Hello,

We run small stirred reactors and keep their feeds, samples and waste in GL45 laboratory bottles. We need a screw cap with two hose ports, one for liquid and one for vent air. We expect to buy 10,000 a year and want a factory cost below 12 euros.

The bottles have the DIN 168 GL45 thread: round, single start, right hand, 4 mm pitch, 44.7 mm outside. The mouth is 30 mm inside and about 42 mm outside, and the first thread crest lies at least 1.8 mm below the rim. Both ports take 5 x 8 mm silicone hose above and below the cap. Above it they must also accept hose of 6.4 mm bore. No clips, please, and no more than 30 N to push a hose on. A straight 3 mm brush must pass through each port.

Technicians open bottles with the hoses still connected to the instrument, so the hoses must not twist. Hand tightening to 2.5 N m at most must seal at 0.3 bar, and 4 N m must do no damage. On the bottle, a port must bear 100 N sideways at its end. Off the bottle, pulling a dip hose off puts up to 35 N on one port, and nothing may fall out. Even so, the cap must come apart by hand for washing.

It sees water, 70% ethanol and repeated autoclaving at 121 °C, loosened and vented. Nothing touching the sample may corrode, and we accept no glue.

To suit our racks and steriliser trays, keep it under 60 mm across and 65 mm tall. Keep it under 70 g, so that small empty bottles stay steady.

The maker is a laboratory-fittings firm. It can pay for one dedicated tool per part, but all assembly is by hand.

Regards,
Reactor laboratory purchasing

# The design

## Opening the bottle without twisting the hoses

The hoses stay connected while the cap turns about two and a half times. Ports fixed in a solid cap would wind them up, so the ports must stand still while the thread turns.

I could put a rotary seal in each port, but that adds two moving seals on the sample side, and the off-centre ports would still wind the two hoses round each other. Instead I use an open-top cap as a union nut. Its flange presses a separate disc carrying both ports, with a gasket below it on the glass rim. Loosened, the cap turns freely round the disc. Tightened, everything is clamped and the only seal at the bottle is static.

## What hand torque gives

Friction acts at the thread, at about 22 mm radius, and under the flange, at about 18.3 mm. With a coefficient of 0.22 and a 4 mm pitch, 2 N m gives 2,000 / (22 x 0.249 + 18.3 x 0.22) = 210 N. At 4 N m it is about 420 N.

A flat gasket would touch the glass from 31 to 42 mm diameter, or 631 mm², and see only 0.33 MPa. I put a ridge on it instead, 2 mm wide at its root and 1.5 mm high, on a 36.5 mm circle. Over the root's 229 mm² the same force gives 0.92 MPa, and the narrow ridge yields enough to follow an uneven rim. The last 70 degrees of turn move the cap 0.78 mm, which is 22% of the 3.5 mm total height. The squeeze depends on friction, and I expect 16 to 30%.

The ridge lies under the flange, which bears on the disc from 32.2 to 41 mm diameter. The clamp force therefore passes almost straight through the disc.

## Ports that bear a hand

At 100 N across the tip, the weakest section is the tube's neck: 5.4 mm outside, 3.8 mm bore, 12.3 mm below the tip. The stress is 100 x 12.3 / 11.7 mm³ = 105 MPa. That rules out polypropylene barbs of this size, which would yield near 30 MPa. Annealed 316L yields at about 170 MPa and also suits the sample, ethanol and steam.

The moment at the disc is 100 x 30.3 = 3,030 N mm. Divided by 210 N, it shifts the clamp reaction 14.4 mm off centre. That is inside the flange's 16.1 mm inner radius, so at this clamp the disc can't tip right over, though it may part from the flange on one side. Below 3,030 / 16.1 = 188 N this simple check no longer proves that, so the clamp left after the polypropylene relaxes has to be measured before release. The disc is 2.66 mm strip, and I estimate 94 MPa in it, still to be tested. Two-millimetre strip would raise that to about 166 MPa, too close to yield for a welded part.

## Solid insert or welded insert

Turning and milling disc and tubes from one bar would need about 510 g of steel to leave 43 g. The cost aim rules that out. Screwed-in tubes with seals would leave crevices on the sample side.

I therefore blank the disc and turn the tubes separately. A 6.96 mm spigot fits a 7.0 mm reamed hole, close enough for a laser weld without filler. The weld runs round the spigot from the wetted face, where the spigot ends flush. An 8.8 mm lip sits on the dry side and sets the height. The joint vents under that lip, so a leak test finds a pinhole in the weld.

## Fitting the hoses and the bottle mouth

Each end has three barbs of 5.9 mm, or 1.18 times the 5 mm hose bore. A 4.6 mm tip starts the hose, and above the disc a conical shoulder stops it. Below that shoulder a 7.8 mm collar is the barb for 6.4 mm hose, at 1.22 times its bore.

The ports stand 18.5 mm apart. A 5 x 8 hose swells to about 8.6 mm over a barb, so two dip hoses span 27.1 mm and pass the 30 mm mouth with about 1.4 mm a side. The inner tips end about 7 mm above the skirt's edge, so the cap can stand on a bench.

## Keeping the insert in, yet removable

Off the bottle, the disc and gasket must not drop out. A separate retaining ring would be one more part to lose in the wash. I let the gasket do the work. It is 43.8 mm across and lies in a 44 mm groove behind a 42.6 mm bead, overlapping it by 0.6 mm a side. The bead can't be much tighter, because the bottle's 42 mm lip must pass it.

To escape, the gasket's 2 mm rim has to squeeze through the 0.8 mm radial gap between the disc's edge and the bead. I estimate 39 to 60 N on one tube. For washing, a firm push does it, or the gasket is peeled out first.

## The cap: plastic, and how it leaves its mould

The cap has about 13.7 cm³ of material. In stainless steel that is 110 g, over the limit by itself. In polypropylene it is about 12 g, and it stands 121 °C when loosened. At 10,000 a year an injection mould with an unscrewing core pays.

The thread sleeve unscrews while a fixed core head holds the cap by 20 inner ribs. Those ribs also centre the disc, with 0.2 mm play a side, and brace the flange. The bead is then stripped off the core at (44 - 42.6) / 42.6 = 3.3% stretch. The 40 grip flutes open toward the top so that the cavity draws off.

Taken as a plain cantilever without its ribs, 3.7 mm from load to wall and 138 mm round, the 2 mm flange sees 6 x 420 x 3.7 / (138 x 2²) = 17 MPa at 4 N m.

## Other processes and assembly

The disc is blanked and pierced in one stroke, and its holes are reamed. The tubes are turned in two chuckings and drilled from both ends, 24 mm each way. The gasket is compression moulded in 50 Shore A silicone and post-cured. Nothing is bought in finished; hoses and bottle are the customer's.

Both tubes drop into the disc, are welded from below, and the insert is polished and passivated before it meets plastic. It then slides into the upturned cap. The gasket is bowed, ridge outward, and tucked behind the bead by hand. Pressed in flat on its ridge, its rim would fold back. A leak test on a reference neck finishes the job.

## Check against the brief

- **Bottle thread:** met on diameter and pitch. The root is 45.3 mm on a 44.7 mm neck, with 2.6 turns of cap thread. The skirt reaches about 20 mm below the rim; its clearance to the bottle's shoulder is to be tested. At 22% squeeze, a first neck crest 1.8 mm below the rim lies only about 0.1 mm clear of the bead's lead-in, so such necks are to be tested at 4 N m.
- **Hoses:** both bores are catered for. Grip without clips and the 30 N push are to be tested; I expect about 25 N for the 5 mm hose.
- **3 mm brush:** met, with a straight 3.8 mm bore.
- **No twisting:** met with the cap loose. During the last tightening and the first loosening the gasket must grip the glass harder than the flange drags on the disc; to be tested wet.
- **Seal at 0.3 bar and 2.5 N m at most:** to be tested. Pressure lifts with only 31 N inside the ridge, against 210 N of clamp at 2 N m.
- **4 N m without damage:** to be tested. Rising torque is the only stop.
- **100 N sideways:** 105 MPa in the tube is below the 170 MPa yield; disc and weld are to be tested. The disc may part from the flange on one side, the more so as polypropylene relaxes and the clamp falls, so the seal under this load is to be tested too.
- **35 N on one port, off the bottle:** to be tested. The low estimate of 39 N leaves little margin.
- **Apart by hand:** to be tested. A push of up to 60 N is the price of that retention.
- **Autoclave and fluids:** materials suit; repeated cycles are to be tested.
- **No corrosion, no glue:** met on materials for water, ethanol and steam. 316L and silicone alone touch the sample, and there is no glue. The welds are to be tested after passivation.
- **Size:** met, 54 mm across against 60 mm and 55.8 mm tall against 65 mm.
- **Mass:** met, about 57 g against 70 g: 43 g of steel, 12 g of polypropylene and 2 g of silicone.
- **10,000 a year, one tool per part, hand assembly:** met by the blanking die and the two moulds.
- **12 euros:** not costed. The moulded cap, blanked disc and separately turned tubes serve it, but material, turning, welding, hand assembly and the tools' share must be priced before release.

design.py (build123d, millimetres) builds the pieces and their assembly, and ends with product, the parts list, where each made piece names the folder of its shop programs. Its other words: bodies: what moves as one, the first standing still; joins: how the copies of a body hold; joints: a tree, each at 0 in the pose drawn; holds_by: the pair that keeps a setting, or hand, or load; lifted: off the floor for this move; stops: copies that meet at the end of a range; order: each copy with the way it comes from, and how far; show: about six seconds of the product at work; comes_out: pulls right out; yearly: how many are made in a year; spec: the ratings, loads, sizes and flows of such a product.

FILE: design.py
"""GL45 two-port bottle cap: an open-top screw cap clamps a welded stainless insert and its gasket on a bottle."""
from math import radians, tan

from build123d import *


# Cap
CAP_D, CAP_H = 54, 27.5
BAND_H, BAND_DRAFT = 6, 2
GRIP_D, DRAFT = 51.4, 0.5
TOP_R, EDGE_R = 2, 0.4
APERTURE_D, APERTURE_DRAFT, FLANGE_T = 32.2, 2, 2
FLUTES, FLUTE_R, FLUTE_DEPTH, FLUTE_DRAFT = 40, 2, 0.6, 1
THREAD_D, THREAD_PITCH, THREAD_Z = 45.3, 4, 8  # GL45 to DIN 168, single start, right hand, drawn plain at its root
GROOVE_D, GROOVE_H = 44, 4.8  # liner groove behind the thread: takes disc and gasket with end play
BEAD_D, BEAD_LAND, BEAD_RAMP = 42.6, 0.5, 30  # carries the gasket; as wide as the thread's crests, so the bottle's lip passes
RIBS, RIB_D, RIB_W, RIB_H, RIB_LAND = 20, 41.4, 1.2, 2.4, 1.4  # centre the disc and brace the flange
SKIRT_BORE, SKIRT_H, LEAD_IN = 47.5, 4.5, 2.5  # leads the bottle's neck to the thread

# Disc and gasket
PORT_PITCH = 18.5
DISC_D, DISC_T = 41, 2.66
HOLE_D, SINK_D = 7, 7.4  # reamed; the countersink clears the radius under the tube's shoulder
GASKET_D, GASKET_BORE, GASKET_T, GASKET_R = 43.8, 31, 2, 0.3  # 50 Shore A; lies uncompressed behind the bead
RIDGE_D, RIDGE_H, RIDGE_W, RIDGE_FLANK, RIDGE_R = 36.5, 1.5, 2, 20, 0.5  # seals on the middle of the GL45 rim

# Port tube, heights from the top of the disc
TUBE_H = 30.3
BORE_D, MOUTH = 3.8, 0.2  # one bore right through
BARBS, BARB_D, BARB_PITCH, BARB_LAND = 3, 5.9, 2.5, 0.6  # for hose of 5 mm bore
TIP_D, TIP_BREAK, TIP_L = 4.6, 0.3, 2  # the broken edge enters the hose with play
NECK_D, NECK_Z = 5.4, 18
COLLAR_D, COLLAR_Z, COLLAR_H = 7.8, 14, 2.5  # stops that hose, and is the barb for one of 6.4 mm bore
WAIST_D, WAIST_Z = 7.3, 10.5
BASE_D, BASE_H = 8, 9.5
SEAM_D, SEAM_LAND = 8.8, 0.2  # the lip that stands on the disc
SPIGOT_D, INNER_L = HOLE_D - 0.04, 18  # a close fit for the laser, and the end for the dip hose

# Use
HOSE = "silicone hose 5 x 8"
TEST_BAR = 0.3  # the leak test; in use the bottle is vented, and it is autoclaved with the cap loose

CEILING_Z = CAP_H - FLANGE_T
GROOVE_Z = CEILING_Z - GROOVE_H
BEAD_Z = GROOVE_Z - (GROOVE_D - BEAD_D) / 2 * tan(radians(BEAD_RAMP))
THREAD_END_Z = BEAD_Z - BEAD_LAND - (THREAD_D - BEAD_D) / 2
DISC_Z = CEILING_Z - DISC_T
GASKET_Z = DISC_Z - GASKET_T
BEAD_GRIP = DISC_Z - THREAD_END_Z  # so far the gasket goes until it has cleared the bead
CREST_GRIP = DISC_Z - THREAD_Z  # and so far it drags on the thread's crests
SEAM_H = SEAM_LAND + (SEAM_D - BASE_D) / 2
PORTS_X = LIQUID_X, VENT_X = -PORT_PITCH / 2, PORT_PITCH / 2
OUTER_TIP_Z, INNER_TIP_Z = CEILING_Z + TUBE_H, CEILING_Z - INNER_L


def lean(height, draft=DRAFT):
    return height * tan(radians(draft))


def make_cap():
    with BuildPart() as cap:
        with BuildSketch(Plane.XZ) as wall:
            band_edge = (CAP_D / 2 - lean(BAND_H, BAND_DRAFT), BAND_H)
            top_edge = (GRIP_D / 2 - lean(CAP_H - BAND_H), CAP_H)
            aperture_edge = (APERTURE_D / 2 + lean(FLANGE_T, APERTURE_DRAFT), CAP_H)
            groove = [(GROOVE_D / 2 - lean(GROOVE_H), CEILING_Z), (GROOVE_D / 2, GROOVE_Z)]
            bead = [(BEAD_D / 2, BEAD_Z), (BEAD_D / 2, BEAD_Z - BEAD_LAND), (THREAD_D / 2, THREAD_END_Z)]
            Polygon((SKIRT_BORE / 2, 0), (CAP_D / 2, 0), band_edge, (GRIP_D / 2, BAND_H), top_edge, aperture_edge,
                    (APERTURE_D / 2, CEILING_Z), *groove, *bead,
                    (THREAD_D / 2, SKIRT_H + LEAD_IN), (SKIRT_BORE / 2 - lean(SKIRT_H, BAND_DRAFT), SKIRT_H), align=None)
            fillet(wall.vertices().sort_by_distance(top_edge)[0], TOP_R)
            for corner in (band_edge, aperture_edge, *groove, *bead):
                fillet(wall.vertices().sort_by_distance(corner)[0], EDGE_R)
        revolve(axis=Axis.Z)

        # Grip flutes: they stand on the band and run out through the rounded top edge
        with BuildSketch(Plane.XY.offset(BAND_H)):
            with PolarLocations(GRIP_D / 2 + FLUTE_R - FLUTE_DEPTH, FLUTES, start_angle=180 / FLUTES):
                Circle(FLUTE_R)
        extrude(amount=CAP_H - BAND_H, taper=-FLUTE_DRAFT, mode=Mode.SUBTRACT)
        fillet(cap.edges(Select.NEW).filter_by_position(Axis.Z, BAND_H + EDGE_R, CAP_H), EDGE_R)

        # Ribs under the flange: their sloping ends lead the disc in
        with BuildPart(mode=Mode.PRIVATE) as rib:
            with BuildSketch(Plane.XZ):
                Polygon((RIB_D / 2, CEILING_Z), (RIB_D / 2, CEILING_Z - RIB_LAND),
                        (GROOVE_D / 2, CEILING_Z - RIB_H), (GROOVE_D / 2, CEILING_Z), align=None)
            extrude(amount=RIB_W / 2, both=True)
        with PolarLocations(0, RIBS, start_angle=180 / FLUTES):
            add(rib.part)
    return cap.part


def make_disc():
    with BuildPart() as disc:
        with BuildSketch():
            Circle(DISC_D / 2)
        extrude(amount=DISC_T)
        with Locations([(x, 0, DISC_T) for x in PORTS_X]):
            CounterSinkHole(HOLE_D / 2, SINK_D / 2, counter_sink_angle=90)
    return disc.part


def make_gasket():
    with BuildPart() as gasket:
        with BuildSketch(Plane.XZ) as profile:
            with Locations((GASKET_BORE / 2, 0)):
                Rectangle((GASKET_D - GASKET_BORE) / 2, GASKET_T, align=Align.MIN)
            with Locations((RIDGE_D / 2, -RIDGE_H / 2)):
                Trapezoid(RIDGE_W, RIDGE_H, 90 - RIDGE_FLANK, rotation=180)
            fillet(profile.vertices().group_by(Axis.Y)[1], GASKET_R)
            fillet(profile.vertices().group_by(Axis.Y)[0], RIDGE_R)
        revolve(axis=Axis.Z)
    return gasket.part


def barbs():
    """(diameter, distance from the tip) over the barbs: each is a cone, a land and a back of 45 degrees."""
    points = [(TIP_D, 0), (TIP_D + 2 * TIP_BREAK, TIP_BREAK)]
    for n in range(BARBS):
        edge = TIP_L + n * BARB_PITCH
        points += [(BARB_D, edge - BARB_LAND), (BARB_D, edge), (NECK_D, edge + (BARB_D - NECK_D) / 2)]
    return points


def outer_end():
    """(diameter, height) from the upper tip down to the lip at the foot."""
    return [*[(d, TUBE_H - s) for d, s in barbs()], (NECK_D, NECK_Z),
            (COLLAR_D, COLLAR_Z + COLLAR_H), (COLLAR_D, COLLAR_Z), (WAIST_D, COLLAR_Z - (COLLAR_D - WAIST_D) / 2),
            (WAIST_D, WAIST_Z), (BASE_D, BASE_H), (BASE_D, SEAM_H), (SEAM_D, SEAM_LAND)]


def inner_end():
    """(diameter, height) from the lower tip up to the shoulder that sits on the disc; the spigot ends flush with its underside."""
    return [*[(d, s - INNER_L) for d, s in barbs()], (NECK_D, -DISC_T - (SPIGOT_D - NECK_D) / 2),
            (SPIGOT_D, -DISC_T), (SPIGOT_D, 0), (SEAM_D, 0)]


def make_port_tube():
    with BuildPart() as tube:
        with BuildSketch(Plane.XZ):
            outline = [(0, -INNER_L), *inner_end(), *reversed(outer_end()), (0, TUBE_H)]
            Polygon([(d / 2, z) for d, z in outline], align=None)
        revolve(axis=Axis.Z)
        Hole(BORE_D / 2)
        chamfer(tube.edges(Select.LAST).filter_by(GeomType.CIRCLE), MOUTH)
    return tube.part


if __name__ == "__main__":
    port_tube = make_port_tube()
    assembly = Compound(children=[
        Location((0, 0, 0)) * make_cap(),  # Cap-1
        Location((0, 0, DISC_Z)) * make_disc(),  # Disc-1
        *[Location((x, 0, CEILING_Z)) * port_tube for x in PORTS_X],  # Port tube
        Location((0, 0, GASKET_Z)) * make_gasket(),  # Gasket-1
    ])

product = {
    "name": "GL45 two-port bottle cap with stainless hose barbs",
    "yearly": 10000,
    "pieces": {
        "Cap": {"folder": "cap", "material": "PP", "finish": "#2f80f0 plastic",
                "threads": [{"male": False, "d": THREAD_D, "pitch": THREAD_PITCH, "from": [0, 0, THREAD_Z], "to": [0, 0, THREAD_END_Z]}]},
        "Disc": {"folder": "disc", "material": "stainless steel 316L", "finish": "polished stainless steel"},
        "Port tube": {"folder": "port_tube", "material": "stainless steel 316L", "finish": "polished stainless steel"},
        "Gasket": {"folder": "gasket", "material": "silicone", "finish": "white rubber"},
    },
    "bodies": {"cap": ["Cap-1"], "gasket": ["Gasket-1"], "insert": ["Disc-1", "Port tube-1", "Port tube-2"]},
    # One laser butt weld round each spigot, from the wetted face through the disc; the joint vents under the lip on the dry side
    "joins": [["Port tube-1", "Disc-1", "weld"], ["Port tube-2", "Disc-1", "weld"]],
    "joints": [
        # The gasket lies behind the bead like a circlip and keeps the insert in: the disc's edge pinches it against the bead.
        {"name": "unload", "type": "slide", "on": "cap", "moves": "gasket", "at": [0, 0, DISC_Z], "axis": [0, 0, -1],
         "range": [0, OUTER_TIP_Z], "comes_out": True, "lifted": True, "holds_by": ["Gasket-1", "Cap-1"]},
        # Until the bottle clamps it, the disc turns on the gasket; the cap's ribs centre it
        {"name": "swivel", "type": "hinge", "on": "gasket", "moves": "insert", "at": [0, 0, DISC_Z], "axis": [0, 0, 1]},
    ],
    "stops": [{"joint": "unload", "at": 0, "between": ["Disc-1", "Cap-1"]}],
    "order": [
        {"group": "insert", "steps": [{"put": ["Disc-1"]}, {"put": ["Port tube-1", "Port tube-2"], "from": [0, 0, 1], "travel": INNER_L + 2}]},
        {"put": ["Cap-1"]},
        {"put": ["@insert"], "from": [0, 0, -1], "travel": OUTER_TIP_Z + 2},
        {"put": ["Gasket-1"], "from": [0, 0, -1], "travel": CAP_H},
    ],
    "show": [{"move": {"swivel": 360}, "seconds": 3},
             {"move": {"unload": 35}, "seconds": 1.5}, {"move": {"unload": 0}, "seconds": 1.5}],
    "spec": {
        "size": [CAP_D, CAP_D, OUTER_TIP_Z], "grams": 57, "range_c": [-10, 121], "bar": TEST_BAR,
        "mates": [["Cap-1", "GL45 cap"]],
        "wetted": ["Port tube-1", "Port tube-2", "Disc-1", "Gasket-1"],
        "meets": ["water", "ethanol", "autoclave"],
        "flows": [{"of": "water", "bar": TEST_BAR, "in": [LIQUID_X, 0, INNER_TIP_Z + 1], "out": [LIQUID_X, 0, OUTER_TIP_Z - 1], "bore": 3.5},
                  {"of": "air", "bar": TEST_BAR, "in": [VENT_X, 0, OUTER_TIP_Z - 1], "out": [VENT_X, 0, INNER_TIP_Z + 1], "bore": 3.5}],
        "loads": [{"on": "Port tube-1", "newtons": 40, "way": [0, 0, 1], "at": [LIQUID_X, 0, OUTER_TIP_Z]},  # a hose is pulled off
                  {"on": "Port tube-1", "newtons": 35, "way": [0, 0, -1], "at": [LIQUID_X, 0, INNER_TIP_Z]},  # and the dip hose, off the bottle
                  {"on": "Port tube-2", "newtons": 100, "way": [0, 1, 0], "at": [VENT_X, 0, OUTER_TIP_Z]},  # a hand leans on a tube, on the bottle
                  {"on": "Disc-1", "newtons": 420, "way": [0, 0, 1]}],  # the bottle's rim at 4 N m
        "acts": [
            {"act": "load insert and seat gasket", "joint": "unload", "from": CEILING_Z, "to": 0, "grip": "Gasket-1",
             "at": [0, -RIDGE_D / 2, GASKET_Z - RIDGE_H], "hold": "Cap-1", "by": [["Gasket-1", "Cap-1"]],
             "curve": [[CEILING_Z, 0.5], [CREST_GRIP, 0.5], [CREST_GRIP - THREAD_PITCH, 2], [BEAD_GRIP, 2], [2.5, 20], [0, 2]], "source": "worked"},
            {"act": "hose on barb", "mate": HOSE, "grip": "Port tube-1", "at": [LIQUID_X, 0, INNER_TIP_Z], "hold": "Cap-1",
             "from": 0, "to": 11.5, "by": ["Port tube-1"], "curve": [[0, 0], [2, 9], [4.5, 15], [7, 20], [11.5, 24]], "source": "usual force"},
            {"act": "hose on barb", "mate": HOSE, "grip": "Port tube-2", "at": [VENT_X, 0, OUTER_TIP_Z], "hold": "Cap-1",
             "from": 0, "to": 12.5, "by": ["Port tube-2"], "curve": [[0, 0], [2, 9], [4.5, 15], [7, 20], [12.5, 25]], "source": "usual force"},
            {"act": "aim ports", "joint": "swivel", "from": 0, "to": 180, "grip": "Port tube-2",
             "at": [VENT_X, 0, CEILING_Z + COLLAR_Z], "hold": "Cap-1", "by": [["Disc-1", "Gasket-1"]],
             "curve": [[0, 0.7], [5, 0.5], [180, 0.5]], "source": "worked"},
            # Two and a half turns; the last 70 degrees squeeze the gasket by 22 % at its ridge, with 210 N.
            {"act": "screw cap on", "mate": "GL45 neck", "grip": "Cap-1", "at": [GRIP_D / 2, 0, CAP_H / 2], "hold": "bottle",
             "from": 0, "to": 900, "by": ["Gasket-1", ["Cap-1", "Disc-1"], "thread friction"],
             "curve": [[0, 20], [830, 40], [870, 900], [900, 2000]], "source": "usual torque for 45 mm necks"},
            {"act": "screw cap off", "mate": "GL45 neck", "grip": "Cap-1", "at": [GRIP_D / 2, 0, CAP_H / 2], "hold": "bottle",
             "from": 900, "to": 0, "by": ["Gasket-1", ["Cap-1", "Disc-1"], "thread friction"],
             "curve": [[900, 1000], [870, 450], [830, 40], [0, 20]], "source": "half of the closing torque"},
            {"act": "lift", "grip": "Cap-1", "at": [GRIP_D / 2, 0, CAP_H / 2], "from": 0, "to": 150, "by": ["weight"],
             "curve": [[0, 0.6], [150, 0.6]], "source": "worked"},
            {"act": "hose off barb", "mate": HOSE, "grip": "Port tube-2", "at": [VENT_X, 0, OUTER_TIP_Z], "hold": "Cap-1",
             "from": 12.5, "to": 0, "by": ["Port tube-2"], "curve": [[12.5, 35], [7, 28], [2, 12], [0, 0]], "source": "usual force"},
            {"act": "hose off barb", "mate": HOSE, "grip": "Port tube-1", "at": [LIQUID_X, 0, INNER_TIP_Z], "hold": "Cap-1",
             "from": 11.5, "to": 0, "by": ["Port tube-1"], "curve": [[11.5, 34], [7, 28], [2, 12], [0, 0]], "source": "usual force"},
            {"act": "push insert out", "joint": "unload", "from": 0, "to": CEILING_Z, "grip": "Port tube-1",
             "at": [LIQUID_X, 0, OUTER_TIP_Z], "hold": "Cap-1", "by": [["Gasket-1", "Cap-1"]],
             "curve": [[0, 0], [0.5, 4], [1.5, 40], [2.5, 60], [BEAD_GRIP, 25], [CREST_GRIP - THREAD_PITCH, 1],
                       [CREST_GRIP, -0.5], [CEILING_Z, -0.5]], "source": "worked"},
        ],
    },
}
